Hi, we need our own dry screw vacuum pump, water-cooled, for the load locks and transfer chambers on chip-making tools. Customers won't have oil in the gas path. They want the pump beside the tool in the cleanroom, so it must be compact, quiet and not blow air about. One person should be able to roll it into place, stand it firmly on an uneven floor, connect it and start it there or from the tool.

Once warm it should move at least 70 m³/h from 100 down to 1 mbar, and reach 0.01 mbar. It runs round the clock at any inlet pressure from atmosphere down, with 25,000 hours between overhauls. The gas is air, nitrogen or argon, and must not run back from the exhaust when the pump stops. Keep it within 650 mm long with its couplings, 340 wide and 380 high, 130 kg, and 65 dB(A) at a metre. Nothing live may be reachable without a tool. The tool's pipes are fixed: a KF50 inlet facing up, 325 mm above the floor, 40 mm in from the cabinet's back and on its centre line, with 5 kg of foreline hanging on it; and a KF40 exhaust out of the back at 45 mm. Their hoses give 25 mm either way. There is water at 15 to 25 °C and up to 5 bar, on quarter-inch ISO 7241 B couplings, and we may take 2 l/min. There is 208 V three-phase on a 15 A circuit, and nitrogen at 2 bar in 6.35 mm tube.

We'll build 1,000 a year. It's a premium product: reliability comes before price. We have an ordinary machine-building shop with sheet metal, welding, milling, turning, grinding and gear cutting. Foundries, forges, moulders, extruders, platers, motor winders and board assemblers are all within reach.

# The design

## What 70 m³/h and 0.01 mbar ask of the screws

Some gas always slips back through the gaps, so I sweep well over the target. Two single-start screws in 130 mm bores, 100 mm apart, leave a free section of 7,720 mm². With a mean lead of 73 mm where a pocket closes, at 3,000 rpm:

7,720 × 73 mm³ × 180,000 turns/h = 101 m³/h.

At low pressure the work is set by the last pocket, which opens against the atmosphere. The lead there is 28 mm, so the torque is 101,300 Pa × 0.216 l / 2π = 3.5 N·m. Five turns in 220 mm give the seals between pockets. The lead rises and falls twice on the way, so that each single-start screw balances itself.

That 2.6:1 compression hurts while roughing: gas taken in at 1 bar would leave at 2.6 bar or more. A spring-loaded blow-off valve in the housing's belly therefore vents both bores into the silencer. I estimate the worst torque at 5.6 N·m with friction, at 300 to 400 mbar. The drive holds 1.5 kW from 4.8 N·m at 3,000 rpm to 6 N·m at 2,400 rpm, so at the worst point it runs at 1,500 / 5.6 = 268 rad/s, or 2,560 rpm.

## Choices that fix the layout

| Question | Chosen | Alternative and why it loses |
|---|---|---|
| Lead | Falls to 28 mm | Constant: even a bare 70 m³/h (0.39 l a turn) takes 6.3 N·m, or 2.0 kW, all the time at base pressure |
| Bearings | All at the discharge end, reaching into hollow screws | One at each end puts a greased bearing in the inlet |
| Shafts | Side by side | One above the other: a 276 mm body on a deck at 81 mm reaches 357 mm, above the 325 mm inlet |
| Motor | Canned, on the drive shaft, 107 mm long | A standard 1.5 kW motor is about 300 mm long: 406 + 300 + 60 of couplings = 766 mm, over 650. It also needs a shaft seal to air |
| Screw material | Ductile iron | Aluminium at 170 °C in a 40 °C body closes the 0.19 mm discharge gap by 0.21 mm |

The exhaust height puts the silencer under the deck. The electronics go above the motor, under a hood. Inlet cover, housing, head plate, gear case and motor bolt up in one line, 509 mm long.

## Screws that never touch

Each screw has a bell 60 mm wide and 108 mm deep. A bearing support reaches into it, so the nose bearing's middle lies 36 mm from the screw's middle instead of 110 mm or more. A matched pair of 7205 bearings locates each shaft. At base pressure its gas thrust is at most 1 bar over a 130 mm circle, or 1.3 kN.

The cold tip gap at the discharge is 0.19 mm. Warming takes 65 × 11×10⁻⁶ × (150 − 20) = 0.09 mm and the nickel 0.02, which leaves 0.08 mm.

Helical gears, module 2 with 48 teeth, time the screws. Their 0.08 mm backlash lets a flank wander 0.08/50 × 98/2π = 0.025 mm along the axis, against a gap of 0.1. The driven gear turns on its hub before five screws clamp it. Their 7 mm holes on a 27 mm radius give about 1° either way.

## Keeping oil and heat in their places

Gear oil must reach neither the screws nor the air. Towards the screws, each shaft has a PTFE-lipped seal and a labyrinth, with nitrogen fed between them. Towards the air, the motor's 1.5 mm plastic can closes the oil space with only a static O-ring.

Water cools the inverter first, then motor, head plate and housing. The shaft's 1.5 kW and 190 W of losses in winding and inverter warm 1 l/min by 1,690/70 = 24 K, so no fan is needed. A wax valve holds back the housing's share until the jacket is warm, because cold screws leak. A bypass that is always open keeps drive and motor cooled meanwhile.

## Exhaust, chassis and covers

A check valve with a 2 N spring on a 25 mm sealing circle opens at 40 mbar and shuts on stopping. The hot shell is fixed at the blow-off neck. A bellows and a sliding hanger take its growth.

The exhaust flange stands out of the back, hot. A folded guard on the rear panel covers it and its clamp, and leaves 7 mm or more round them, because they move with the pump on its mounts. Once the clamp is closed, the guard is lowered over the hose, pushed up to the panel and held by two screws.

The pump stands on four rubber mounts on a folded 5 mm deck. The three pipes that bridge the mounts are soft PFA. Four 63 mm wheels carry it, and four M12 feet take the weight in place. The inlet flange screws into the casting, so the foreline hangs on iron and not on sheet. The top cover slides off past it.

## Materials and processes at 1,000 a year

| Pieces | Material | Process, and what it asks |
|---|---|---|
| Housing, inlet cover, head plate, gear case | Cast iron | Sand casting, stress relief, machining; draft of 1° or more, hollow corners on the outside rounded by 2 mm or more. Housing bores and dowel holes in one set-up |
| Screws; bearing supports | Ductile iron | Cast and turned. Screws five-axis milled and nickel-plated; both bearing seats ground in one holding |
| Shafts, gears | 42CrMo4 | Turned and ground; hobbed and nitrided. Tooth load is only 7.2/0.05 = 144 N |
| Seal sleeves | 100Cr6 | Hardened and ground |
| Spacers, washers, gear hub | C45 | Turned |
| Labyrinth rings, poppets, thermostat cage and disc, bushes | Bronze | Turned |
| Motor frame; jacket | A356; 304 | Gravity die cast; turned from tube |
| Stator and rotor cores | Electrical steel | Stamped; the rotor comes from the stator's centre |
| Can, coil formers; slot papers | PPS, PBT; aramid | Moulded with draft; die cut |
| Silencer | 304 | Sawn tube, investment-cast necks, welded; joints faced after welding |
| Jacket covers; flanges | 304 | Upper cast, lower laser-cut; turned |
| Base; panels and exhaust guard | S235; DC01 | Laser-cut, folded (the side panels stay flat), powder coated |
| Cold plate, purge block, sight tube | 6061 | Milled or turned |
| Pipes; boards | 316, PFA; FR4 | Bent; etched and assembled |

Bearings, seals, magnets, castors, feet, mounts, fittings, water regulator, power semiconductors, switches and fasteners are bought.

## Building it round the timing

1. Weld and coat the base; fit the castors.
2. Build shafts, bearings and seals into their supports, and bolt these to the head plate.
3. Slide both screws on in mesh, shim their end gaps, fit the gears, and set the timing while the screws are still open to feelers.
4. Lower the housing over the screws; add inlet cover, gear case and motor.
5. Set the pump on its mounts; add silencer, pipes, drive shelf, panels and exhaust guard.

The housing comes off again for cleaning without disturbing the timing.

## Check against the brief

| Target | Verdict |
|---|---|
| 70 m³/h, 100 to 1 mbar | To be tested; estimate 82 to 92 |
| 0.01 mbar warm | To be tested; estimates run from 0.01 to 0.06 and may be several times out, so it may well miss. The screws need more turns at the 28 mm lead: two make the pump 583 + 56 = 639 mm long, and what they do to pressure, balance, weight, sag and bearing life has to be worked out |
| Any inlet pressure, without end | To be tested; 5.6 N·m estimated against 6 |
| 25,000 hours | To be tested; locating bearings estimated at 34,000 with the present screws; longer ones may load them more. The life of the lip seals, and of the nose bearings' grease near 110 °C, has to be worked out. The oil needs changing every year, which means a short stop; the buyer must say whether round-the-clock running allows it |
| No oil in the gas path | To be tested; each shaft has a lip seal and a purged labyrinth |
| No run-back on stopping | Met for the exhaust line: spring-shut check valve. The half litre of gas in the silencer can still leak back through the screws, which misses the target. The check valve must move into the silencer's inlet end, right under the head plate, where its seal has to be tested hot and with a pulse at every turn; the blow-off valve already shuts the other way in |
| 650 × 340 × 380 mm | Met: 583 × 306 × 340, or 361 high with the feet fully down; two more turns make it 639 long |
| 130 kg | To be weighed; about 115 with oil as it stands. Two more turns add 56 mm × 25,000 mm² of iron in screws and housing, or 10 kg, and 1 to 2 kg of cabinet |
| 65 dB(A) | To be tested; two silencer chambers, foam linings, rubber mounts |
| Nothing live within reach | Met for the covers: each needs a tool. Not shown from below: behind the rear panel the deck leaves a slot 13 mm wide, some 70 mm from the power inlet's terminals. If a test finger can reach them, the slot must be closed |
| Inlet at 325, exhaust at 45 | Met; levelling raises both by up to 21, within the hoses' 25 |
| 5 kg foreline | Met: carried by the casting, where 49 N on a 370 mm² seat is 0.13 N/mm², and iron bears over 100 |
| Water, 5 bar, 2 l/min | Couplings met: quarter-inch ISO 7241 B. Tightness at 5 bar to be tested. Cooling to be tested: the least flow, 1.3 l/min, warms by 1,690/91 = 19 K, to 44 °C at most, but winding, head plate and bearings have to be measured. Met for the share: at 5 bar the open pipes might take more than 2 l/min, so a regulator ahead of the flow switch holds 1.5 l/min to within 15%, or 1.3 to 1.7. It needs 1 bar across it, so I have to ask for the supply's lowest pressure |
| Nitrogen, 2 bar | Met: fitting for 6.35 mm tube, and a 0.5 mm jet |
| Air, nitrogen or argon | To be tested; argon heats more when compressed. By how much has to be worked out: 28 K more in the screws takes the last 0.02 mm of gap at the discharge |
| No air blown about | Met: no fan |
| 15 A circuit | Met: about 6 A when warm, behind a 10 A breaker |
| One person, uneven floor | Floor met: feet adjust 21 mm. Push to be tested |
| Start on the spot or from the tool | Met: front buttons and host sockets |
| Premium cost | Not costed |

Weak spots that stay open:

- **Cold start.** For the first ten minutes or so the pump may reach only some 10 mbar, and take up to 6.7 N·m, above the continuous rating. The winding's temperature in that time has to be calculated, and the inverter's limit set to suit.
- **Gaps.** If every tolerance, sag and gas load adds up, the warm tips keep only 0.01 to 0.02 mm. A first pair of screws must prove this.
- **Exhaust lines.** Each 0.1 bar of back pressure adds 0.34 N·m, which nearly uses up the torque margin. The buyer has yet to state theirs; more than 0.1 bar needs a stronger motor.
- **Heat.** The nose bearings may run near 110 °C. Fingers can still reach under the exhaust guard, whose edge is 12 mm above the floor, or 33 with the feet fully down; fingers push through a brush, so a sheet skirt, set down to the floor after levelling, must close that gap. How warm the guard itself gets has to be measured.
- **Sills.** Raised feet clear the floor by only 7 mm. Are there higher sills on the customers' routes? Those need a ramp.

The longer screws and the check valve's new place are not in the model that follows. It can't be released until both, and the open points above, are settled.

design.py (build123d, millimetres) builds the pieces and their assembly, and ends with product, the parts list, where each made piece names the folder of its shop programs. Its other words: bodies: what moves as one, the first standing still; joins: how the copies of a body hold; joints: a tree, each at 0 in the pose drawn; flexible: thin and springy; stops: copies that meet at the end of a range; couples: gears, screws, belts and cables; rolls: how it runs on the floor; springs: their two ends; cables: drawn only; order: each copy with the way it comes from, and how far; show: about six seconds of the product at work; along: threaded on before the wire is fixed; yearly: how many are made in a year; spec: the ratings, loads, sizes and flows of such a product; drives: what moves each axis; tools: tool points with their payload; harnesses: wires and cables with their ends, holds and runs, cut to length; fills: oil, gas, sand, potting or vacuum in a vessel, not drawn. Part 1 of 6:

FILE: design.py
"""Water-cooled dry screw vacuum pump, 90 m3/h: cantilevered bell rotors, canned motor, built-in inverter."""

from functools import cache
from math import acos, atan, cos, degrees, floor, pi, radians, sin, tan

from build123d import *


# ---- Cabinet: x runs from the rear panel, which has the service connections, to the front
LENGTH, WIDTH = 520, 300
SKIRT_Z, SEAM_Z, TOP_Z, HOOD_H = 24, 290.5, 300, 40
SHEET = 1.5  # also the inside radius of its bends
FOLD = 2 * SHEET
PANEL_GAP = 0.5
INNER_Y = WIDTH / 2 - SHEET
RETURN_W, LEDGE_W = 26, 20  # flanges of the end panels
SIDE_SCREW_X, SIDE_SCREW_Z = 14, (43, 274)
TOP_SCREWS = [(10, y) for y in (-135, 135)]
HOOD_TOP_L, HOOD_W, HOOD_SLOPE = 174, 298, 45
HOOD_LIP = (-193, -26)  # ends of the hood's turned-in side lips, from the front
HOOD_SIDE_NUTS = [(x, y) for x in (-175, -45) for y in (-139, 139)]
KEYHOLE_STUDS, KEYHOLE_D, KEYHOLE_W, KEYHOLE_L = [(-13, y) for y in (-78, 78)], 5, 3, 4  # they hook the top cover into the front panel
SIGHT_Y, SIGHT_Z, SIGHT_OPENING = -73, 123, 28
BUTTON_Z, BUTTON_STROKE = 275, 1.5
STOP_Y, STOP_D = 101, 16
START_Y, START_D = 131, 19
INLET_X, INLET_Z, INLET_BODY_D, INLET_BORE = 40, 325, 62, 50
INLET_NECK_D, INLET_NECK_L, INLET_FLATS, INLET_FLATS_L = 56, 16, 57, 9
INLET_HOLE, TONGUE_W = 65, 76  # a tongue of the rear panel forms the rear half of the hole
SERVICE_Y, WATER_IN_Z, WATER_OUT_Z, PURGE_Z = -115, 281, 231, 100
UNION_HOLE, UNION_PLATE_AT, UNION_PLATE, UNION_PLATE_T = 16.5, (-143, 84), (44, 210), 4
UNION_OUT, UNION_IN = 20, 20  # a bulkhead union's outer shoulder and its tube stop, from the rear face
OUTLET_X, OUTLET_Z = -30, 45
EXHAUST_GUARD_L, EXHAUST_GUARD_Y, EXHAUST_GUARD_Z = 50, 69, (12, 88)  # length and half width of its roof up to the bends; lower edge and roof
EXHAUST_GUARD_FOOT, EXHAUST_GUARD_SCREWS = (20, 76), [(y, 50) for y in (-86, 86)]  # the foot: flat width and upper end
EXHAUST_SLOT = 70  # passes a hose 55 thick, with 7 of play on either side
POWER_AT, POWER_PITCH = (115, 100), 27  # y and z on the rear panel
BREAKER_AT, BREAKER_PITCH, BREAKER_THROW = (108, 260), 42, 40
HOST_AT, HOST_PITCH = (48, 265), 33.3  # D-sub 15, IEC 60807
SERIAL_AT, SERIAL_PITCH = (67, 265), 25  # D-sub 9, IEC 60807
D_SUB_PITCH = 2.74  # of their contacts
INTERLOCK_AT = (128, 210)
EARTH_IN_AT, EARTH_OUT_AT, BOND_AT = (132, 138), (70, 100), (132, 165)
LOCK_WASHER_T, RING_LUG_T = {4: 0.5, 5: 0.6}, 0.8  # DIN 6798 A, by thread, and DIN 46234
STUD_L, STUD_COLLAR = 10, (6.5, 0.8)  # ISO 13918 PT M5
LUG_HEIGHT = {4: LOCK_WASHER_T[4], 5: STUD_COLLAR[1] + LOCK_WASHER_T[5]}  # under a screw, and on a stud
TIE_MOUNTS, TIE_MOUNT_H = [(15, INNER_Y - SHEET, z) for z in (190, 224)], 4.5
COVER_STUD_AT, HOOD_STUD_AT, FRONT_STUD_AT = (320, -110), (430, 95), (-80, 270)  # earth studs, on faces open to the stud gun
SHELF_EARTHS = [(360, -121), (360, -134), (360, 134), (440, 132), (466, -121)]  # for top cover, both sides, hood and front
FOAM, FOAM_R, FOAM_T, FOAM_Z = (396, 176), 8, 6, 176

# ---- Chassis
DECK_Z, DECK_T = 76, 5  # underside and thickness
DECK_TOP = DECK_Z + DECK_T
REAR_SCREWS = [(y, 50) for y in (-62, 62)]
WHEEL_D, WHEEL_W = 63, 24
REAR_WHEEL_X, REAR_WHEEL_Y = 35, 114
FRONT_WHEEL_X, FRONT_WHEEL_Y = 485, 88
TRAIL, AXLE_D = 20, 8
CASTOR_HOLES = [(x, y) for x in (-24, 24) for y in (-17.5, 17.5)]
RIGID_CASTORS = [(REAR_WHEEL_X, s * REAR_WHEEL_Y) for s in (-1, 1)]
SWIVEL_CASTORS = [(FRONT_WHEEL_X - TRAIL, s * FRONT_WHEEL_Y) for s in (-1, 1)]
CASTOR_SCREWS = [(x + u, y + v) for x, y in RIGID_CASTORS for u, v in CASTOR_HOLES]
CASTOR_SCREWS += [(x + v, y + u) for x, y in SWIVEL_CASTORS for u, v in CASTOR_HOLES]  # these plates lie crosswise
FEET = [(x, y) for x in (91, 400) for y in (-122, 122)]
FOOT_D, FOOT_PAD_T = 38, 2
FOOT_UP, FOOT_DOWN, FOOT_OUT = 1440, 4320, 12600  # degrees: clear of the floor, levelled at its highest, off its thread
BOSS_D, BOSS_H, BOSS_THREAD_L, BOSS_BORE = 20, 53, 20, 13  # the whole lock nut lies below the skirt
BOSS_SPIGOT_D, BOSS_SPIGOT_H, WELD_PLAY = 16, 4, 0.2
HOUSING_MOUNT_X, CASE_MOUNT_X, MOUNT_Y, MOUNT_D, MOUNT_H = 150, 358, 120, 30, 15
MOUNTS = [(x, s * MOUNT_Y) for x in (HOUSING_MOUNT_X, CASE_MOUNT_X) for s in (-1, 1)]
BRACKET_SCREWS = [(507, y) for y in (-126, 126)]

# ---- Pump body
AXIS_Z, CENTRES = 170, 100
HALF = CENTRES / 2
COVER_X, HEAD_X, HEAD_T, CASE_L = 78, 300, 34, 72
HOUSING_L, CASE_X = HEAD_X - COVER_X, HEAD_X + HEAD_T
MOTOR_X = CASE_X + CASE_L
BORE_R, LINER_R, JACKET_R, BODY_R = 65, 73, 82, 88
SEAL_R, NECK_R, PLENUM_R, SUMP_R, BOLT_R, FLANGE_T = 70, 71, 60, 62, 79, 18
END_RING, COVER_DEPTH, COVER_WALL, COVER_TAPER, CASE_END_T = 32, 72, 12, 5, 13
DRAFT, CAST_R = 1.5, 3  # of the sand castings: degrees, and the radius in their corners
SPOT_D, SPOT_DEPTH = 15, 2  # spot faces under the bolts' heads
PAD_Z, PAD_Y = DECK_TOP + MOUNT_H - AXIS_Z, 102  # soles of the pump's feet, from the axis; the gear case's are milled from PAD_Y outward
INLET_BOSS_D, INLET_BOSS_Z, INLET_SEAT_Z, INLET_THREAD, INLET_THREAD_L = 72, 295, 285, 58, 12
INLET_NOSE_D, INLET_NOSE_L, SCREEN_T, SCREEN_HOLE_D, SCREEN_PITCH = 56, 5.4, 0.5, 4.5, 5.5
WINDOW, WINDOW_SEAL, LID, LID_T = (58, 44), (70, 56), (88, 92), 6
LID_X, LID_SCREWS = 156, [(x, y) for x in (-32, 32) for y in (-38, 38)]
COLUMN_X, COLUMN_D = 230, 54  # iron through the jacket: it holds the lifting eye above the screws, and the blow-off valve below them
EYE_SPOT, EYE_THREAD = (40, 8), (10, 20)  # diameter and depth, DIN 580
PORT_D, PORT_Z, PORT_DEPTH, DISCHARGE_D = 30, -34, 24, 24  # the port opens late, which adds to the screws' own compression
PURGE_Y, PURGE_BORE, WAY_PLUG = -3, 4, (8, 10)  # the fine thread of the plugs in the head plate's drillings, and its depth
OIL_X, FILL_ANGLE, DRAIN_FALL, DRAIN_AT = 10.5, 40, 5, (-133, -64.5)  # both oil plugs face the near side panel
FILL_PLUG, DRAIN_PLUG = (12, 1.5, 15, 18), (10, 1, 10, 15)  # thread, pitch, depth and spot face
FILL_L, DRAIN_WAY = 28, (8, 80)  # the drain's diameter and length: it meets the sump's lowest line
WATER_DRAIN_AT, WATER_DRAIN_WAY, DRAIN_LUG = (200, -104, -78), (6, 44), (22, 9)  # the lug: width, and depth under the plug's axis
SHAFT_OPENING = 64  # in the gear case, toward the motor
SENSOR_X, SENSOR_Y, CUT_OUT_Y = HEAD_X - END_RING / 2, 20, 40  # over the discharge end, where the housing is hottest
SENSOR_H = 12  # of sensor and cut-out, to where their leads leave
SIGHT_TUBE_L, SIGHT_TUBE_D, SIGHT_BORE, SIGHT_THREAD, SIGHT_THREAD_L = 100, 30, 14, 20, 12
SIGHT_FLATS, SIGHT_FLATS_Z, SIGHT_GROOVE = 27, (64, 80), (21.4, 26.8, 1.5)  # the groove: bore, outside, depth


def rim(side, angle, radius=BOLT_R):
    """y and z, from the pump's middle, of a place round the near (-1) or far (1) shaft."""
    return side * (HALF + radius * cos(radians(angle))), radius * sin(radians(angle))


def circle_of(radius, angles):
    return [(radius * cos(radians(a)), radius * sin(radians(a))) for a in angles]


BODY_BOLTS = [rim(s, a) for s in (-1, 1) for a in (-90, -30, 30, 90)]
HEAD_SCREWS = [rim(s, a) for s in (-1, 1) for a in (-60, 60)]
HEAD_SCREW_SINK, HEAD_SCREW_SINK_D = 12, 11
DOWELS, DOWEL_D, DOWEL_DEPTH = [rim(s, 15) for s in (-1, 1)], 8, 9
# The housing is lowered over the upright screws on two ground bars, which are screwed into it and slide in the head plate
GUIDES, GUIDE_SEAT, GUIDE_THREAD = [rim(s, -s * 75) for s in (-1, 1)], (10, 6), (8, 20)
JACKS, JACK_THREAD = [rim(s, -15) for s in (-1, 1)], (8, 16)  # screws in these push it off the dowels again
SHAFT_AXES = [(-HALF, 0), (HALF, 0)]
CLAMP_ANGLE, CLAMP_REACH, CLAMP_H, CLAMP_T, CLAMP_THREAD = 45, 13, 7, 2, (4, 9)  # the bypass pipe's clamp, on the housing's end ring
GALLERY_ANGLE, GALLERY_R, GALLERY_D, GALLERY_RECESS = -75, 80, 6, (12, 1.5)  # the recess takes an O-ring
GALLERY, JACKET_FEED = rim(-1, GALLERY_ANGLE, GALLERY_R), (22, -GALLERY_R)  # where the water enters and leaves the head plate
COOLING_X, COOLING_SEAT, COOLING_SPOT = 8.5, 6, (10, 8)  # its drillings; a plug's seat lies so far beyond the gallery's circle

# ---- Screws
BASE_R, SCREW_L = 35, 220  # the base circle of the involute flank
# Cold and unplated; the tip's gaps are those at the inlet end, the bell's floor and the discharge. Plated, at 100 C up to the hub and 170 C by
# the discharge in a body at 40 C, the tips keep 0.14, 0.09 and 0.08. The play of H6 seats, spigot and hub, with sag, gas load, run-out, the
# bores' places and the head plate's growth, takes 0.12, 0.08 and 0.06 of that when all add up
TIP_GAPS, ROOT_GAP, FLANK_GAP, END_GAP = (0.2, 0.15, 0.19), 0.22, 0.1, 0.2
WARM_GROWTH = 0.15  # of both screws toward each other, at the most
INLET_TIP_R, TIP_R, HOT_TIP_R = (BORE_R - gap for gap in TIP_GAPS)
ROOT_R, HOT_ROOT_R = (CENTRES - tip - ROOT_GAP for tip in (INLET_TIP_R, HOT_TIP_R))
# Lead at each quarter turn from the inlet end. It rises and falls so that 5 turns balance themselves, and a pocket is near its largest as it closes.
# The free section is 7720 mm2 and a pocket closes on a mean lead of 73: 0.56 l a turn, 101 m3/h swept.
LEADS = (28, 28, 62, 98, 91, 68, 55, 37, 47, 66, 48, 28, 28, 28, 28, 28, 28, 28, 28, 28, 28)
FLANK_RADII = (36.5, 37, 38, 40, 43, 47, 52, 58, 64)  # from the root fillet to the tip chamfer
FILLET_ANGLE, CORNER_ANGLE = 12, 20  # of the section, taken up by a root fillet and by a tip chamfer, which clears it
RUN_OUT = 15  # degrees cut off each feather end of the thread
BELL_D, BELL_DEPTH, HUB_L, HUB_D = 60, 108, 60, 24
PLUG_THREAD, PLUG_THREAD_L = 36, 15
BELL_FLOOR = SCREW_L - BELL_DEPTH
HUB_END = BELL_FLOOR - HUB_L
TRIM_ANGLE, TRIM_Z, TRIM_D, TRIM_DEPTH = 270, 108, 8, 9  # a drilling in the middle land takes out the last 0.2 kg mm

# ---- Shaft line: stations from the head plate's rotor face
JOURNAL_D, GEAR_SEAT_D, MOTOR_SEAT_D, SLEEVE_D, SHOULDER_D = 25, 22, 17, 32, 30
NUT_THREAD, MOTOR_NUT_THREAD, NUT_THREAD_L, BOLT_THREAD_L, UNDERCUT_W, CENTRE_DEPTH = 20, 15, 7.5, 25, 2, 4
SPACER_D, WASHER_BORE, WASHER_D, WASHER_T = 32, 10.5, 34, 6
NOSE_BEARING, THRUST_BEARING = (25, 47, 12), (25, 52, 30)  # 6005, and two 7205 BE back to back, which locate the shaft both ways, ISO 15
BEARING_NIP = 0.3  # the pair stands proud of its seat, so that the retainer clamps the narrowest rings of ISO 492 too
SHIM_T, RETAINER_T, SLINGER_T = 0.5, 3, 1.5
WAVES, WAVE_T, WAVE_H, WAVE_PRESS = 4, 0.5, 3, 0.15
S_SCREW, S_SHIM = -END_GAP - SCREW_L, -END_GAP - BELL_DEPTH
S_CLAMP, S_SLEEVE = S_SHIM - HUB_L, S_SHIM + SHIM_T
S_SHAFT, S_SCREW_KEY, S_NOSE, S_LIP, S_NOSE_BEARING = -166, -138, -104, -91, -80
S_WAVE = S_NOSE_BEARING + NOSE_BEARING[2]
S_RETAINER, S_SLINGER, S_GEAR, S_GEAR_KEY = 44, 54.5, 64, 68
S_THRUST, S_SUPPORT_END = S_RETAINER - THRUST_BEARING[2], S_RETAINER - BEARING_NIP
SPIGOT_D, SUPPORT_FLANGE_D, SUPPORT_BORE, SUPPORT_THREAD_L = 60, 92, 41, 14
BELL_GAPS, LAND_L = (0.8, 0.2), 12  # round the support's tube, and round the land at its root
PURGE_WAY_D, PURGE_WAY_R, NOSE_PLUG, PURGE_FEED_D = 2.5, 26.5, (3, 5), 2  # the plug's thread and its depth
S_PURGE_INLET, SPIGOT_GROOVE_D = S_THRUST - 4, 58  # a shallow groove leads the purge gas past the locating bearing's seat
LIP_SEAL, SLEEVE_LEAD_IN = (42, 7), (29, 3.5)  # diameter and length, ISO 6194
S_PURGE, PURGE_ROOM, PURGE_GROOVE = -92.5, (38, 3), (45, 4)  # in and round the labyrinth ring: diameter, width
LABYRINTH_FLANGE = (50, 1.5)
SUPPORT_SCREWS = circle_of(38, range(45, 360, 90))
MODULE, TEETH, GEAR_W, BACKLASH = 2, 48, 18, 0.08
HELIX = degrees(acos(MODULE * TEETH / CENTRES))
GEAR_LEAD = pi * CENTRES / tan(radians(HELIX))
GEAR_BORE, GEAR_SCREWS, GEAR_SCREW_HOLE = 36, circle_of(27, range(0, 360, 72)), 7
S_GEAR_END = S_GEAR + GEAR_W
SCREW_KEY, GEAR_KEY, MOTOR_KEY = (8, 7, 40), (6, 6, 20), (5, 5, 40)  # DIN 6885 A
KEY_DEPTHS = {8: (4, 3.3), 6: (3.5, 2.8), 5: (3, 2.3)}  # in shaft and hub, DIN 6885
KEYWAY_R = 0.5

# ---- Canned motor, 12 slots and 8 poles: heights from the gear case's end face
STATOR_D, STATOR_BORE, STACK_Z, STACK_L, SLOTS, TOOTH_W = 110, 67, 22, 50, 12, 8.5
TOOTH_ANGLE = 180 / SLOTS  # of the first tooth; the first slot lies on the X axis
SLOT_R, SLOT_MOUTH, SLOT_CORNER_R, SLOT_LINER_T = (36, 50), 2.5, (0.5, 1.25), 0.25  # pairs: under the tooth tips, and at the floor
WEDGE_R, WEDGE_T = SLOT_R[0] + SLOT_LINER_T, 0.5
FORMER_T, FORMER_LIP, FORMER_RIM, FORMER_H = 1.5, (67.2, 69.6), (102, 105), 10  # lip and rim: bore, outside
COIL_GAP, COIL_END, STAR_RING, STAR_RING_H = 0.8, 14, (82, 100), 3  # the ring of wires that join the coils: bore, outside
COIL_TURNS, COIL_WIRE, MOTOR_AMPS = 52, 1, 7.1  # 6 N m without end with the magnets at 100 C: 9 A/mm2, 140 W in the copper; 183 V at 200 Hz
CORE_D, MAGNET_T, MAGNET_ARC, POLES, BALANCE_T = 46, 7, 40, 8, 3
MAGNET_L = STACK_L - 1  # the balance plates clamp the core alone
THERMISTOR_D, THERMISTOR_L, THERMISTOR_AT = 3, 10, (*circle_of(39, [120])[0], STACK_L + 7)  # between two coils' ends
MAGNET_SLEEVE_BORE, MAGNET_SLEEVE_T = CORE_D + 2 * MAGNET_T + 0.1, 0.2
PILOT_D, PILOT_H, CAN_WALL, CAN_L, CAN_D, CAN_DRAFT = 116, 3, 1.5, 83, STATOR_BORE - 0.1, 0.5
CAN_Z, CAN_END_T, POTTING_Z, CAN_SEAL_D = PILOT_H + CAN_WALL, 2, 88, 78
CAN_GROOVE_D, CAN_FLANGE_D, PILOT_PLAY, STATOR_SHRINK = CAN_SEAL_D - 1, PILOT_D - 0.2, 0.1, 0.08  # the flange centres the can in the frame
FRAME_D, FRAME_L, FRAME_FLANGE_D, FRAME_FLANGE_T = 132, 104, 172, 10
SLEEVE_OD, SLEEVE_FLAT = 146, 71.5
MOTOR_PORTS, WATER_WAY_W, WATER_WAY_DEPTH = (34, 62), 24, 5.5
STEP_D, STEP_RAMP = 129, (71, 76)  # the far seal lies on a smaller diameter, so that the jacket's ports pass clear over it
MOTOR_SEALS, SEAL_GROOVE = ((FRAME_D, 16), (STEP_D, 79.5)), (1.95, 3.4)  # diameter and height; depth and width for a cord of 2.5
WEEP_Z, WEEP_D = 85, 4  # an empty groove and a hole below it drain what passes the far seal, before it reaches the leads
GLAND_Z, GLAND_THREAD, LEAD_HOLE = 95, 12, 12.5
MOTOR_BOLT_ANGLES = (60, 120, 240, 300)
MOTOR_BOLTS, MOTOR_COVER_SCREWS = circle_of(BOLT_R, MOTOR_BOLT_ANGLES), circle_of(60, range(45, 360, 90))
MOTOR_COVER_T, MOTOR_COVER_THREAD, MOTOR_EARTH_AT = 3, (4, 9), circle_of(BOLT_R, [30])[0]
S_CORE = HEAD_T + CASE_L + STACK_Z

# ---- Silencer and check valve
SHELL_D, SHELL_WALL, SHELL_CAP_T, SHELL_X, SHELL_END_X = 54, 2, 3, 58, 345
SHELL_BORE = SHELL_D - 2 * SHELL_WALL
VALVE_X, SPIDER_X, SEAT_X, SEAT_D, VALVE_LIFT, POPPET_T, STEM_D = 8, 26, 52, 22, 7, 4, 6
POPPET_D, POPPET_L, POPPET_NECK, POPPET_NOSE, SEAT_CONE = 32, 30, (19.4, 3.2), (21.6, 5), 3  # neck and nose: diameter, height
SPRING_D, SPRING_WIRE, SPRING_COILS, SPRING_FREE, SPRING_L = 12.5, 0.8, 8, 29, SEAT_X - POPPET_T - SPIDER_X
OUTLET_TUBE_D, OUTLET_THREAD, OUTLET_SEAT_X = 44, 42, 16
SPIDER_T, SPIDER_HOLES, SPIDER_HOLE_D = 4, circle_of(12.2, range(0, 360, 60)), 9.5
CORE_TUBE_D, CORE_TUBE_L, BAFFLES_X = 25, 190, (130, 220)
PERFORATIONS, PERFORATION_D = (24, 36, 48, 100, 112, 124, 136), 6
# Only the blow-off neck holds the hot shell lengthwise. A bellows takes its growth of 0.2 toward the head plate's neck, and lets each neck seat by itself;
# the hanger slides 0.3 the other way on two bushes
BELLOWS_X, BELLOWS_L, BELLOWS_BORE, BELLOWS_PLY, BELLOWS_FOLDS = 264, 30, 42, 0.2, 6
BUSH_D, BUSH_FLANGE, BUSH_PLAY, HANGER_HOLE, SADDLE_EAR = 10, (16, 2), 0.1, 11.5, 10  # the flange: diameter, thickness
HANGER_W, NECK_W, NECK_RECESS = 20, HEAD_T - 0.5, (30, 1.5)  # the recess takes an O-ring
NECK_X, HANGER_X, SADDLE_Y, SADDLE_T = HEAD_X + HEAD_T / 2, COVER_X + END_RING / 2, 36, 6
SADDLE_TOP = AXIS_Z - BODY_R - OUTLET_Z

# ---- Blow-off valve: heights from the housing's belly
# While roughing it vents each pocket into the silencer, from 0.4 l down to 0.22 l. That keeps the pockets under 2 bar, and the gas torque, with
# the leakage of the warm gaps, to 2.5 N m with the inlet at 1 bar, 5.1 at the most (300 to 400 mbar), and 3.8 at ultimate pressure.
BLOW_PORTS, BLOW_PORT_D, BLOW_PORT_Z = [(4, 4), (-4, -4)], 10, 47  # one to each bore: narrower than a land, and staggered to meet the same pocket
BLOW_FLOOR_Z, BLOW_SEAT_Z, BLOW_ROOF_Z, BLOW_CHAMBER_D, BLOW_GUIDE_T, BLOW_THREAD_L = 8, 25, 31, 38, 7.5, 5.5
BLOW_COILS, BLOW_FREE, BLOW_SPRING_L = 3, 16, BLOW_SEAT_Z - POPPET_T - BLOW_FLOOR_Z
BLOW_NECK_W, BLOW_NECK_MOUTH, BLOW_GROOVE = 56, (36, 3), (45, 50.4, 1.5)  # the groove: bore, outside, depth

# ---- Thermostatic water valve: heights from the upper jacket cover's underside
DOME_X, DOME_D, DOME_TOP_D, DOME_H = (WINDOW[1] - WINDOW[0]) / 2, 48, 34, 35
DOME_SEAT_D, DOME_SEAT_Z, DOME_ROOF_Z = 20, 14, 29
DOME_PORT_Y, DOME_PORT_Z, DOME_PORT_BORE, DOME_PORT_SPOT = -41, 24, 7, (19, 1)  # the tee turns clear of the cover's edge and the housing
CAGE_THREAD, CAGE_THREAD_L, CAGE_COLLAR, CAGE_BORE, CAGE_FLOOR_Z, CAGE_FLOOR_T = 36, 9, (40, 2), 31, -13, 3
CAGE_EYE_D, CAGE_WINDOW_D, CAGE_WINDOW_Z = 18, 8, -6.5
DISC_D, DISC_T, DISC_SPIGOT_H, DISC_LIFT, BLEED_D, BLEED_R = 25, 3, 2, 5, 1.3, 8.2  # the bleed only vents the jacket
WAX_THREAD, WAX_THREAD_L, WAX_PISTON_D, PISTON_POCKET = 10, 6, 3, (3.2, 2)
RETURN_SPRING_D, RETURN_WIRE, RETURN_COILS, RETURN_FREE, RETURN_L = 24, 2, 4, 37, DOME_SEAT_Z - DISC_T - CAGE_FLOOR_Z

# ---- Purge valve: from the mouth of the head plate's purge way
BLOCK_L, BLOCK_Y, BLOCK_H, BLOCK_AXIS_Z, BLOCK_PORT_X = 30, (-22, 19), 32, 23, -7
BLOCK_SCREWS, BLOCK_SINK, BLOCK_THREAD = [(6, -13), (-6, 13)], (8, 5), (4, 9)
OPERATOR_THREAD, OPERATOR_THREAD_L, ORIFICE_X, ORIFICE_D, ORIFICE_LAND = 12, 5, -7.4, 2, (4, 1.3)  # the land: outside, height
PLUNGER_D, PLUNGER_L, PLUNGER_LIFT, SOLENOID_W = 7, 24, 1, 22
JET_THREAD = (5, 7)

# ---- Drive shelf
SHELF_X, SHELF_L, SHELF_W, SHELF_Z, SHELF_T = 352, 134, 282, 260, 4
PILLARS = [(x, y) for x in (383, 478) for y in (-132, 132)]
PILLAR_D, PILLAR_L, PILLAR_THREAD = 12, SHELF_Z - DECK_TOP, (6, 13)
PLATE_Y, PLATE_W, PLATE_T, PLATE_Z = -80, 125, 16, SHELF_Z + SHELF_T
PLATE_IN_Y, PLATE_OUT_X, CHANNEL_Z = -60, MOTOR_X + MOTOR_PORTS[0], PLATE_Z + PLATE_T / 2
CROSS_X, CROSS_Y, CHANNEL_D = 372, 15, 8  # the two plugged drillings
PLATE_EARTHS = [((x, 30, CHANNEL_Z), (out, 0, 0)) for x, out in ((SHELF_X, -1), (SHELF_X + SHELF_L, 1))]
PLATE_SCREWS = [(x, y) for x in (360, 478) for y in (-42, 0)]
INVERTER_POSTS = [(x, y) for x in (360, 478) for y in (-73, 37)]
INVERTER_Y, INVERTER_W, POST_H, BOARD_T = -115, 160, 10, 1.6
MODULE_AT, MODULE_PITCH, MODULE_ROWS, RECTIFIER_AT = (454, -45), 35, 24, (387, -65)
MODULE_LEADS, LEAD_HOLE_D = [(MODULE_ROWS / 2, y) for y in (15, 12, 9, 3, -3, -9, -15)], 1.7  # three emitters, W, V, U, plus
RECTIFIER_LEADS = [(10, -10), (-10, 10), (0, 10), (10, 10), (-10, -10)]  # plus, three phases, minus
INVERTER_SOCKETS = {"J1": (359, 19), "J2": (479, -45), "J3": (414, 40), "J4": (481, -25), "J6": (359, -95)}
CHOKE_AT, CHOKE_CORE, CHOKE_YOKE, CHOKE_BUILD = (452, -43, SHELF_Z), (66, 35, 55), 11, 10  # it hangs under the shelf, which the cold plate cools
CHOKE_HOLES, SHELF_TIE_AT = [(x, y) for x in (-25, 25) for y in (-25, 25)], (385, -95, SHELF_Z)
CHOKE_LEADS = (19, 23.5, 19)  # they leave the coil's corner behind the chute
CHOKE_STUDS = [(CHOKE_AT[0] + x, CHOKE_AT[1] + y) for x, y in CHOKE_HOLES]
CONTROL_AT, CONTROL_SIZE, CONTROL_H = (356, 52), (100, 70), 20
CONTROL_POSTS = [(x, y) for x in (361, 451) for y in (57, 117)]
CONTROL_SOCKETS = {"J1": (414, 58), "J2": (450, 95), "J3": (363, 89), "J4": (363, 70), "J5": (363, 106), "J6": (371, 58), "J7": (385, 58),
                   "J9": (397.5, 58)}
TRAY_X, TRAY_Y, TRAY_W, TRAY_H, TRAY_T = (115, 400), 87, 54, 12, 2.5
TRAY_SCREWS = [(x, TRAY_Y) for x in (372, 392)]
GUARD_W, GUARD_Y, GUARD_LAP, GUARD_FOOT, GUARD_T = 38, -136, 6, 14, 1
GUARD_SCREWS = [(PLATE_OUT_X - 29, y) for y in (-121, -130)]
CHUTE_W, CHUTE_Y, CHUTE_H = 46, (-100, PLATE_Y + 3), 72  # inside sizes: it stands back from the notch all round
CHUTE_STUDS = [(PLATE_OUT_X + s * 32, -90) for s in (-1, 1)]
SHELF_THREADS = [*PLATE_SCREWS, *TRAY_SCREWS, *GUARD_SCREWS, *SHELF_EARTHS]
TIES_X, MAINS_LANE, SIGNAL_LANE = (130, 215, 300), 76, 98

# ---- Pipes and standard sizes
WATER_D, BYPASS_D, PURGE_D, PIPE_WALL, PIPE_BEND = 8, 6, 6, 1, 2  # the bend radius in diameters
FITTINGS = {8: (14, 10, 12), 6: (12, 8, 10)}  # by tube: across flats, height of the tube stop, nut length
G18, G18_PITCH, G18_CORE, G18_L, G14, G14_PITCH = 9.73, 0.907, 8.8, 9.5, 13.16, 1.337  # ISO 228
SWIVEL_H, PORT_WASHER, PORT_GROOVE = 7, (16, 2), (13.6, 1.15)  # adjustable stud end, ISO 1179-3; diameter and height of washer and O-ring room
UNION_STUD_L, UNION_SEAL, UNION_SEAL_ROOM = 10, (7, 11.4, 2.5), 2  # a flat seal on the floor of each G1/4 socket, squeezed 20% to the metal stop
INSERT_WALL, INSERT_L = 0.4, 12  # support sleeves in the ends of the soft pipes
KF_RIM, KF_RECESS = 3, 2.5  # ISO 2861
EDGE_BREAK, LONG_EDGE = 0.3, 25  # on the edges that a hand meets
FINE_PITCH, RELIEF_W, RELIEF_DEPTH = 1.5, 3, 1.1  # fine threads and their reliefs
GROOVE_W, GROOVE_DEPTH = 4, 2.3  # for a cord of 3, ISO 3601-2
LEAD_IN = 1.5  # depth of the 30 degree chamfers that O-rings pass
LEAD_IN_D = 2 * LEAD_IN * tan(radians(30))
PITCH = {3: 0.5, 4: 0.7, 5: 0.8, 6: 1, 8: 1.25, 10: 1.5, 12: 1.75}
CLEAR = {3: 3.4, 4: 4.5, 5: 5.5, 6: 6.6, 8: 9, 10: 11}
CAP_HEADS = {3: (5.5, 2.5), 4: (7, 3), 5: (8.5, 4), 6: (10, 5), 8: (13, 6), 10: (16, 8)}  # ISO 4762: head, key
BUTTON_HEADS = {3: (5.7, 2), 4: (7.6, 2.5), 5: (9.5, 3), 6: (10.5, 4)}  # ISO 7380: head, key
CLINCH = {3: (4.2, 6.3, 1.5), 4: (5.4, 7.9, 2), 5: (6.4, 8.7, 2)}  # shank, body, height

PX, NX, PY, NY, PZ, NZ = (1, 0, 0), (-1, 0, 0), (0, 1, 0), (0, -1, 0), (0, 0, 1), (0, 0, -1)
ORIGIN = (0, 0, 0)
STAND = (Align.CENTER, Align.CENTER, Align.MIN)
CUT = Mode.SUBTRACT


# ======== Features shared by many pieces; each works on the part being built


def turn(*profile, mode=Mode.ADD):
    """Revolves a closed profile of (diameter, z) about Z."""
    with BuildSketch(Plane.XZ) as section:
        Polygon(*[(d / 2, z) for d, z in profile], align=None)
    revolve(section.sketch, Axis.Z, mode=mode)


def ring(bore, outside, z0, z1, mode=Mode.ADD):
    turn((bore, z0), (outside, z0), (outside, z1), (bore, z1), mode=mode)


def block(xs, ys, zs, mode=Mode.ADD):
    with Locations((min(xs), min(ys), min(zs))):
        Box(*(abs(b - a) for a, b in (xs, ys, zs)), align=Align.MIN, mode=mode)


def drill(places, along, d, depth, point=False, mode=CUT):
    with Locations(*[Plane(p, z_dir=along) for p in places]):
        Cylinder(d / 2, depth, align=STAND, mode=mode)
        if point:
            with Locations((0, 0, depth)):
                Cone(d / 2, 0, 0.3 * d, align=STAND, mode=mode)


def boss(places, along, d, height):
    drill(places, along, d, height, mode=Mode.ADD)


def core_hole(d, depth):
    """Diameter and depth of the hole for a blind thread: it goes three pitches deeper."""
    return round(d - PITCH[d] + 0.01, 1), depth + 3 * PITCH[d]


def tap(places, along, d, depth):
    drill(places, along, *core_hole(d, depth), point=True)
    drill(places, along, d, depth)


def lead_in(places, along, d):
    with Locations(*[Plane(p, z_dir=along) for p in places]):
        Cone((d + LEAD_IN_D) / 2, d / 2, LEAD_IN, align=STAND, mode=CUT)


def sharp_edges(part, sense):
    """The convex (1) or the concave (-1) ones."""
    sides = {}
    for face in part.faces():
        for edge in face.edges():
            sides.setdefault(edge, []).append(face.normal_at(edge @ 0.5))
    return ShapeList(edge for edge, normals in sides.items() if sense * normals[0].cross(normals[-1]).dot(edge % 0.5) > 0.1)


def inside_corners(part):
    """A casting wants these rounded."""
    return sharp_edges(part, -1)


def long_edges(part):  # brushing breaks all open cut edges of a sheet; only the long ones are drawn so
    return sharp_edges(part, 1).filter_by(lambda edge: edge.length > LONG_EDGE)


def at_x(x, places):
    return [(x, y, z) for y, z in places]


def at_z(z, places):
    return [(x, y, z) for x, y in places]


def hexagon(flats, z0, z1, plane=Plane.XY):
    """A hexagon with its corners chamfered at both ends."""
    corners, edge = flats * 1.16, flats * 0.06
    with BuildPart(mode=Mode.PRIVATE) as body:
        with BuildSketch(Plane.XY.offset(z0)):
            RegularPolygon(flats / 2, 6, major_radius=False)
        extrude(amount=z1 - z0)
        turn((0, z0), (flats - 0.2, z0), (corners, z0 + edge), (corners, z1 - edge), (flats - 0.2, z1), (0, z1), mode=Mode.INTERSECT)
    add(plane * body.part)


def key_socket(flats, top, depth):
    with BuildSketch(Plane.XY.offset(top)) as section:
        RegularPolygon(flats / 2, 6, major_radius=False)
    extrude(section.sketch, -depth, mode=CUT)


def fold(start, end, out, up, leg, angle=90, t=SHEET):
    """A bend of inside radius t and its flat leg. start to end is where it begins, on the sheet's inner face."""
    plane = Plane(start, x_dir=out, z_dir=Vector(out).cross(Vector(up)))
    way = Vector(cos(radians(angle)), sin(radians(angle))) * leg
    inner, outer = ([Vector(r * sin(radians(a)), t - r * cos(radians(a))) for a in (0, angle / 2, angle)] for r in (t, 2 * t))
    with BuildSketch(plane) as section:
        with BuildLine():
            ThreePointArc(*inner)
            ThreePointArc(*outer)
            Line(inner[0], outer[0])
            Polyline(inner[2], *([inner[2] + way, outer[2] + way] if leg else []), outer[2])
        make_face()
    run = Vector(end) - Vector(start)
    extrude(section.sketch, run.length, dir=run.normalized())


def oval(radius, x, length, taper=0, mode=Mode.ADD):
    """The pump's outline round both shafts, from x along the axis."""
    with BuildSketch(Plane((x, 0, 0), x_dir=PY, z_dir=PX if length > 0 else NX)) as section:
        SlotCenterToCenter(CENTRES, 2 * radius)
    extrude(section.sketch, abs(length), taper=taper, mode=mode)


def oval_groove(plane, length, width):
    """For an O-ring, sunk behind the plane."""
    with BuildSketch(plane) as section:
        SlotOverall(length + GROOVE_W, width + GROOVE_W)
        SlotOverall(length - GROOVE_W, width - GROOVE_W, mode=CUT)
    extrude(section.sketch, -GROOVE_DEPTH, mode=CUT)


def hub_keyway(bore, key, z0, z1, side=1):
    with BuildSketch(Plane.XY.offset(z0)) as section:
        with Locations((side * (bore / 2 + KEY_DEPTHS[key[0]][1] - key[0]), 0)):
            RectangleRounded(2 * key[0], key[0], KEYWAY_R)
    extrude(section.sketch, z1 - z0, mode=CUT)


def kf_flange(outside, recess, tube, bore):
    """Profile of an ISO 2861 flange, from its bore round to its tube; the face is at z = 0 and the tube rises."""
    edge, back = EDGE_BREAK, tan(radians(15))
    return ((bore, KF_RECESS + edge), (bore + 2 * edge, KF_RECESS), (recess, KF_RECESS), (recess, edge), (recess + 2 * edge, 0),
            (outside - 2 * edge, 0), (outside, edge), (outside, KF_RIM - edge), (outside - 2 * edge, KF_RIM + edge * back),
            (tube, KF_RIM + (outside - tube) / 2 * back))


BODY_SEAL = (CENTRES + 2 * SEAL_R, 2 * SEAL_R)


# ======== Cabinet


def make_side_panel(brushed=True):
    with BuildPart() as part:
        with BuildSketch():
            with Locations((0, SKIRT_Z)):
                Rectangle(LENGTH - 2 * FOLD, SEAM_Z - SKIRT_Z, align=(Align.CENTER, Align.MIN))
            with Locations([(s * (LENGTH / 2 - SIDE_SCREW_X), z) for s in (-1, 1) for z in SIDE_SCREW_Z]):
                Circle(3, mode=CUT)
        extrude(amount=SHEET)
        if brushed:
            chamfer(long_edges(part.part), EDGE_BREAK)
    return part.part


def make_side_lining():  # deadens the sound
    with BuildPart() as part:
        with BuildSketch():
            RectangleRounded(*FOAM, FOAM_R)
        extrude(amount=FOAM_T)
    return part.part


def end_panel(ledges):
    """Face at x = 0, two return flanges for the side panels, and ledges for the top cover."""
    half, top = INNER_Y - FOLD, TOP_Z - SHEET - FOLD
    block((0, SHEET), (-half, half), (SKIRT_Z, top))
    for s in (-1, 1):
        fold((SHEET, s * half, SKIRT_Z), (SHEET, s * half, top), (0, s, 0), PX, RETURN_W - FOLD)
        for z, d in zip(SIDE_SCREW_Z, (6, CLINCH[5][0])):
            drill([(SIDE_SCREW_X, s * INNER_Y, z)], (0, -s, 0), d, SHEET)
    for y0, y1 in ledges:
        fold((SHEET, y0, top), (SHEET, y1, top), PZ, PX, LEDGE_W - FOLD)


LEDGE_Y = INNER_Y - FOLD - PANEL_GAP


def make_front_panel(brushed=True):
    """Drawn facing -x, like the rear panel, and fitted turned about."""
    with BuildPart() as part:
        end_panel([(-LEDGE_Y, LEDGE_Y)])
        for y, z, d in ((SIGHT_Y, SIGHT_Z, SIGHT_OPENING), (STOP_Y, BUTTON_Z, STOP_D + 0.2), (START_Y, BUTTON_Z, START_D + 0.2)):
            drill([(0, -y, z)], PX, d, SHEET)
        with BuildSketch(Plane.XY.offset(TOP_Z - SHEET)):
            for x, y in KEYHOLE_STUDS:
                SlotCenterPoint((-x - KEYHOLE_L / 2, y), (-x, y), KEYHOLE_W)
                with Locations((-x - KEYHOLE_L, y)):
                    Circle(KEYHOLE_D / 2)
        extrude(amount=-SHEET, mode=CUT)
        if brushed:
            chamfer(long_edges(part.part), EDGE_BREAK)
    return part.part


def pair(centre, pitch):
    return [(centre[0], centre[1] + s * pitch / 2) for s in (-1, 1)]


POWER_SCREWS = [p for s in (-1, 1) for p in pair((POWER_AT[0] + s * POWER_PITCH / 2, POWER_AT[1]), POWER_PITCH)]
BREAKER_SCREWS = pair(BREAKER_AT, BREAKER_PITCH)
JACK_POSTS = pair(HOST_AT, HOST_PITCH) + pair(SERIAL_AT, SERIAL_PITCH)
SERVICES = [(SERVICE_Y, z) for z in (WATER_IN_Z, WATER_OUT_Z, PURGE_Z)]


def make_rear_panel(brushed=True):
    tongue, top = TONGUE_W / 2, TOP_Z - SHEET - FOLD
    with BuildPart() as part:
        end_panel([(-LEDGE_Y, -tongue - 2), (tongue + 2, LEDGE_Y)])
        block((0, SHEET), (-tongue, tongue), (top, TOP_Z - FOLD))
        fold(*[(SHEET, s * tongue, TOP_Z - FOLD) for s in (-1, 1)], PZ, PX, INLET_X - PANEL_GAP - FOLD)  # flush with the top cover
        drill([(INLET_X, 0, TOP_Z)], NZ, INLET_HOLE, SHEET)
        with BuildSketch(Plane.YZ):
            with Locations([(s * (tongue + 1), top) for s in (-1, 1)]):
                SlotOverall(4, 2, rotation=90)  # bend reliefs
            with Locations((0, OUTLET_Z - 15)):
                SlotCenterToCenter(30, 58, rotation=90)  # passes the outlet flange
            with Locations(*SERVICES, INTERLOCK_AT):
                Circle(UNION_HOLE / 2)
            with Locations(POWER_AT):
                Circle(25 / 2)
            with Locations(POWER_SCREWS):
                Circle(CLINCH[3][0] / 2)
            with Locations(BREAKER_AT):
                RectangleRounded(46, 22, 1)
            for centre, pitch in ((HOST_AT, HOST_PITCH), (SERIAL_AT, SERIAL_PITCH)):
                with Locations(centre):
                    RectangleRounded(10, pitch - 6.5, 2)
            with Locations(BREAKER_SCREWS + JACK_POSTS):
                Circle(CLEAR[3] / 2)
            with Locations(EXHAUST_GUARD_SCREWS):
                Circle(CLINCH[5][0] / 2)
            with Locations(REAR_SCREWS):
                Circle(3)
        extrude(amount=SHEET, mode=CUT)
        drill(at_z(top + FOLD, TOP_SCREWS), NZ, CLINCH[5][0], SHEET)
        if brushed:
            chamfer(long_edges(part.part), EDGE_BREAK)
    return part.part


def make_union_plate():  # spreads the pull of the hoses over the rear panel
    with BuildPart() as part:
        with BuildSketch() as plate:
            with Locations(UNION_PLATE_AT):
                Rectangle(*UNION_PLATE, align=Align.MIN)
            with Locations((-HALF, AXIS_Z)):
                Circle(BORE_R, mode=CUT)  # clears the inlet cover
            fillet(plate.vertices().filter_by(lambda v: abs(v.Y - AXIS_Z) > 1), UNION_PLATE_T)
            with Locations(SERVICES):
                Circle(UNION_HOLE / 2, mode=CUT)
        extrude(amount=UNION_PLATE_T)
    return part.part


def make_exhaust_guard():
    """Keeps hands off the hot flange and its clamp; its slot is open below, so that it can be lowered over the hose."""
    half, (bottom, under), back = EXHAUST_GUARD_Y, EXHAUST_GUARD_Z, -EXHAUST_GUARD_L
    leg, (foot, foot_top) = under - SHEET - bottom, EXHAUST_GUARD_FOOT
    with BuildPart() as part:
        block((back, -FOLD), (-half, half), (under, under + SHEET))
        fold((back, -half, under), (back, half, under), NX, NZ, leg)
        with BuildSketch(Plane.YZ.offset(back)):
            with Locations((0, OUTLET_Z - 30)):
                SlotCenterToCenter(60, EXHAUST_SLOT, rotation=90)
        extrude(amount=-FOLD, mode=CUT)
        for s in (-1, 1):
            fold((back, s * half, under), (-FOLD, s * half, under), (0, s, 0), NZ, leg)
            fold(*[(-FOLD, s * (half + FOLD), z) for z in (SKIRT_Z, foot_top)], PX, (0, s, 0), foot)
        drill(at_x(0, EXHAUST_GUARD_SCREWS), NX, 6, SHEET)
    return part.part


def make_front_bracket():  # spot-welded inside the front panel
    half, leg = 135, 22
    with BuildPart() as part:
        block((-leg, -FOLD), (-half, half), (0, SHEET))
        fold((-FOLD, -half, SHEET), (-FOLD, half, SHEET), PX, PZ, 12)
        drill([(x - LENGTH + SHEET, y, 0) for x, y in BRACKET_SCREWS], PZ, 6, SHEET)
    return part.part


def make_top_cover(brushed=True):
    """With its two screws out it slides forward off its studs, and lifts away with the hood; the foreline stays on the inlet."""
    half, x0, x1 = WIDTH / 2 - FOLD, PANEL_GAP, LENGTH - FOLD
    with BuildPart() as part:
        block((x0, x1), (-half, half), (-SHEET, 0))
        for s in (-1, 1):
            fold((x0, s * half, -SHEET), (x1, s * half, -SHEET), (0, s, 0), NZ, TOP_Z - SEAM_Z - PANEL_GAP - FOLD)
        with BuildSketch():
            with Locations((INLET_X, 0)):
                Circle(INLET_HOLE / 2)
                Rectangle(INLET_X, TONGUE_W + 2 * PANEL_GAP, align=(Align.MAX, Align.CENTER))  # passes the inlet's rim
            with Locations(TOP_SCREWS):
                Circle(3)
            for places, d in ((HOOD_SIDE_NUTS, 5), (KEYHOLE_STUDS, CLINCH[4][0])):
                with Locations([(LENGTH + x, y) for x, y in places]):
                    Circle(d / 2)
            with Locations((415, 0)):
                RectangleRounded(170, 254, 8)  # the inverter rises into the hood
        extrude(amount=-SHEET, mode=CUT)
        if brushed:
            chamfer(long_edges(part.part), EDGE_BREAK)
    return part.part


def make_hood(brushed=True):
    """Origin under the middle of its front face."""
    half, under, wall_top, lip = HOOD_W / 2 - FOLD, HOOD_H - SHEET, HOOD_H - FOLD, 15
    slope, between = radians(HOOD_SLOPE), HOOD_W / 2 - SHEET - 0.2
    back = -HOOD_TOP_L + FOLD * tan(slope / 2)
    toe = -HOOD_TOP_L - (HOOD_H - SHEET) / tan(slope)
    with BuildPart() as part:
        block((back, -FOLD), (-half, half), (under, HOOD_H))
        # Front wall and its lip
        fold((-FOLD, -half, under), (-FOLD, half, under), PX, NZ, 0)
        block((-SHEET, 0), (-between, between), (FOLD, wall_top))
        fold((-SHEET, -half, FOLD), (-SHEET, half, FOLD), NZ, NX, lip)
        for s in (-1, 1):  # notches pass the punch that folds the side walls
            block((-FOLD - lip, -FOLD), (s * 88, s * 128), (0, SHEET), CUT)
        # Sloping back
        fold((back, -half, under), (back, half, under), NX, NZ, 0, HOOD_SLOPE)
        ridge = (back - FOLD * sin(slope), 0, wall_top + FOLD * cos(slope))
        with BuildSketch(Plane(ridge, x_dir=(-cos(slope), 0, -sin(slope)), z_dir=(sin(slope), 0, -cos(slope)))):
            Rectangle((ridge[2] - SHEET) / sin(slope), 2 * between, align=(Align.MIN, Align.CENTER))
        extrude(amount=SHEET)
        # Side walls, relieved at both ends of their lips
        for s in (-1, 1):
            fold((back, s * half, under), (-FOLD, s * half, under), (0, s, 0), NZ, 0)
            with BuildSketch(Plane.XZ.offset(-s * (HOOD_W - SHEET) / 2)):
                Polygon((toe, 0), (0, 0), (0, wall_top), (-HOOD_TOP_L - FOLD / tan(slope), wall_top), (toe, SHEET), align=None)
                with Locations((sum(HOOD_LIP) / 2, 0)):
                    Rectangle(HOOD_LIP[1] - HOOD_LIP[0], 2 * FOLD, mode=CUT)
                with Locations((HOOD_LIP[0] - SHEET / 2, 0), (HOOD_LIP[1] + SHEET / 2, 0)):
                    Rectangle(SHEET, 2 * FOLD + SHEET, mode=CUT)
            extrude(amount=SHEET / 2, both=True)
            fold(*[(x, s * (HOOD_W / 2 - SHEET), FOLD) for x in HOOD_LIP], NZ, (0, -s, 0), lip)
        drill(at_z(0, HOOD_SIDE_NUTS), PZ, CLINCH[4][0], SHEET)
        if brushed:  # the seams behind the side walls are closed, and stay square
            sides = sharp_edges(part.part, 1).group_by(Axis.Y)
            chamfer([*sides[0], *sides[-1], *long_edges(part.part).filter_by_position(Axis.Y, -half, half)], EDGE_BREAK)
    return part.part


def make_inlet_flange():
    """KF50, ISO 2861, drawn face down. Its thread."""
    body, seat, shoulder = INLET_BODY_D - 0.1, INLET_Z - INLET_SEAT_Z, INLET_NECK_L + INLET_FLATS_L
    nose, end = seat + INLET_THREAD_L, seat + INLET_THREAD_L + INLET_NOSE_L
    with BuildPart() as part:
        turn(*kf_flange(75, 52.2, INLET_NECK_D, INLET_BORE), (INLET_NECK_D, INLET_NECK_L), (body, INLET_NECK_L + 2), (body, seat),
             (INLET_THREAD, seat), (INLET_THREAD, nose - 1), (INLET_NOSE_D, nose), (INLET_NOSE_D, end), (INLET_BORE, end))
        ring(INLET_THREAD - 2 * RELIEF_DEPTH, INLET_THREAD + 1, seat, seat + RELIEF_W, CUT)
        ring(58.1, body + 1, seat - 6.7, seat - 3.3, CUT)  # O-ring
        with Locations((0, 0, INLET_NECK_L)), PolarLocations(INLET_FLATS / 2, 4):
            Box(5, 40, INLET_FLATS_L, align=(Align.MIN, Align.CENTER, Align.MIN), mode=CUT)  # spanner flats
        with BuildPart(mode=CUT):  # breaks the edge of each flat's shoulder
            turn((body - 2 * EDGE_BREAK, shoulder), (body + 2 * EDGE_BREAK, shoulder), (body + 2 * EDGE_BREAK, shoulder + 2 * EDGE_BREAK))
            Box(INLET_FLATS, INLET_FLATS, seat, align=STAND, mode=CUT)
    return part.part


def make_inlet_screen():  # keeps a dropped screw or a wafer's shard out of the rotors
    holes = [(0, 0), *[p for k in range(1, 5) for p in circle_of(k * SCREEN_PITCH, range(0, 360, 60 // k))]]
    with BuildPart() as part:
        with BuildSketch():
            Circle(INLET_NOSE_D / 2)
            with Locations(holes):
                Circle(SCREEN_HOLE_D / 2, mode=CUT)
        extrude(amount=SCREEN_T)
    return part.part

# ======== Chassis


def make_base(brushed=True):
    """A deck with two skirts and two rear tabs; origin level with its underside, in the plane of the cabinet's rear face."""
    bend = 2 * DECK_T
    half, x0, x1, drop = INNER_Y - SHEET - bend, 4, LENGTH - 4, DECK_Z - DECK_T - SKIRT_Z - 2
    with BuildPart() as part:
        block((x0, x1), (-half, half), (0, DECK_T))
        for s in (-1, 1):
            fold((x0, s * half, 0), (x1, s * half, 0), (0, s, 0), NZ, drop, t=DECK_T)
            drill([(x, s * (half + bend), SIDE_SCREW_Z[0] - DECK_Z) for x in (SIDE_SCREW_X, LENGTH - SIDE_SCREW_X)], (0, -s, 0), 5, DECK_T)
        block((x0, SHEET + bend + 3), (-85, 85), (0, DECK_T), CUT)
        for y, z in REAR_SCREWS:
            block((SHEET + bend, SHEET + bend + 3), (y - 18, y + 18), (0, DECK_T))
            fold((SHEET + bend, y - 18, 0), (SHEET + bend, y + 18, 0), NX, NZ, 34, t=DECK_T)
            drill([(SHEET, y, z - DECK_Z)], PX, 5, DECK_T)
        with BuildSketch():
            with Locations((206, 0)):
                RectangleRounded(304, 150, 8)  # clears the pump's belly and the silencer's saddles
            SlotCenterPoint((WATER_DRAIN_AT[0], -HALF), WATER_DRAIN_AT[:2], 2 * DRAIN_LUG[0])  # the jacket drains through here
            for places, d in ((FEET, BOSS_SPIGOT_D), (MOUNTS, CLEAR[8]), (PILLARS, CLEAR[6]), (CASTOR_SCREWS + BRACKET_SCREWS, 5)):
                with Locations(places):
                    Circle(d / 2)
        extrude(amount=DECK_T, mode=CUT)
        if brushed:
            chamfer(long_edges(part.part), EDGE_BREAK)
    return part.part


def make_foot_boss():
    spigot, top = BOSS_SPIGOT_D - WELD_PLAY, BOSS_H + BOSS_SPIGOT_H
    with BuildPart() as part:
        turn((12, 0), (BOSS_D - 1, 0), (BOSS_D, 0.5), (BOSS_D, BOSS_H), (spigot, BOSS_H), (spigot, top), (BOSS_BORE, top),
             (BOSS_BORE, BOSS_THREAD_L), (12, BOSS_THREAD_L))
    return part.part


def make_levelling_foot():
    with BuildPart() as part:
        turn((0, FOOT_PAD_T), (FOOT_D, FOOT_PAD_T), (FOOT_D, 8), (16, 10), (0, 10))
        fillet(part.edges().filter_by(GeomType.CIRCLE).filter_by_position(Axis.Z, 7, 9), 2.5)
        turn((0, 10), (12, 10), (12, 79), (10, 80), (0, 80))
        for s in (-1, 1):
            block((s * 5, s * 6), (-6, 6), (10, 16), CUT)  # spanner flats
    return part.part


def make_foot_pad():
    with BuildPart() as part:
        ring(0, FOOT_D, 0, FOOT_PAD_T)
    return part.part


@cache
def make_wheel():
    with BuildPart() as part:
        Cylinder(WHEEL_D / 2, WHEEL_W)
        fillet(part.edges().filter_by(GeomType.CIRCLE), 2)
        Cylinder(9, WHEEL_W + 2)
        Cylinder(AXLE_D / 2 + 0.05, WHEEL_W + 2, mode=CUT)
    return part.part


def castor_plate():
    with BuildSketch() as plate:
        RectangleRounded(60, 46, 5)
        with Locations(CASTOR_HOLES):
            Circle(CLEAR[5] / 2, mode=CUT)
    extrude(plate.sketch, -3)


def castor_legs(top, trail):
    axle, inside, t = WHEEL_D / 2 - DECK_Z, WHEEL_W / 2 + 1.2, 2.5
    for s in (-1, 1):
        with BuildSketch(Plane.XZ.offset(s * (inside + t / 2))) as leg:
            Polygon((-16, top), (trail - 8, axle - 4), (trail + 8, axle - 4), (16, top), align=None)
            with Locations((trail, axle)):
                Circle(10)
        extrude(leg.sketch, t / 2, both=True)
    boss([(trail, -inside - t - 1, axle)], PY, AXLE_D, 2 * (inside + t + 1))


def make_rigid_fork():
    with BuildPart() as part:
        castor_plate()
        castor_legs(-3, 0)
    return part.part


def make_swivel_plate():
    with BuildPart() as part:
        castor_plate()
        turn((0, -3), (36, -3), (36, -7), (10, -7), (10, -10.1), (16, -10.1), (16, -12), (0, -12))  # race and king pin
    return part.part


def make_swivel_fork():
    with BuildPart() as part:
        block((-17, 17), (-15.7, 15.7), (-10, -7))
        ring(0, 10.1, -10, -7, CUT)
        castor_legs(-10, TRAIL)
    return part.part


def make_rubber_mount():  # stud above, tapped below
    with BuildPart() as part:
        turn((8, 0), (MOUNT_D, 0), (MOUNT_D, MOUNT_H), (8, MOUNT_H), (8, MOUNT_H + 12), (0, MOUNT_H + 12), (0, 8), (8, 8))
    return part.part
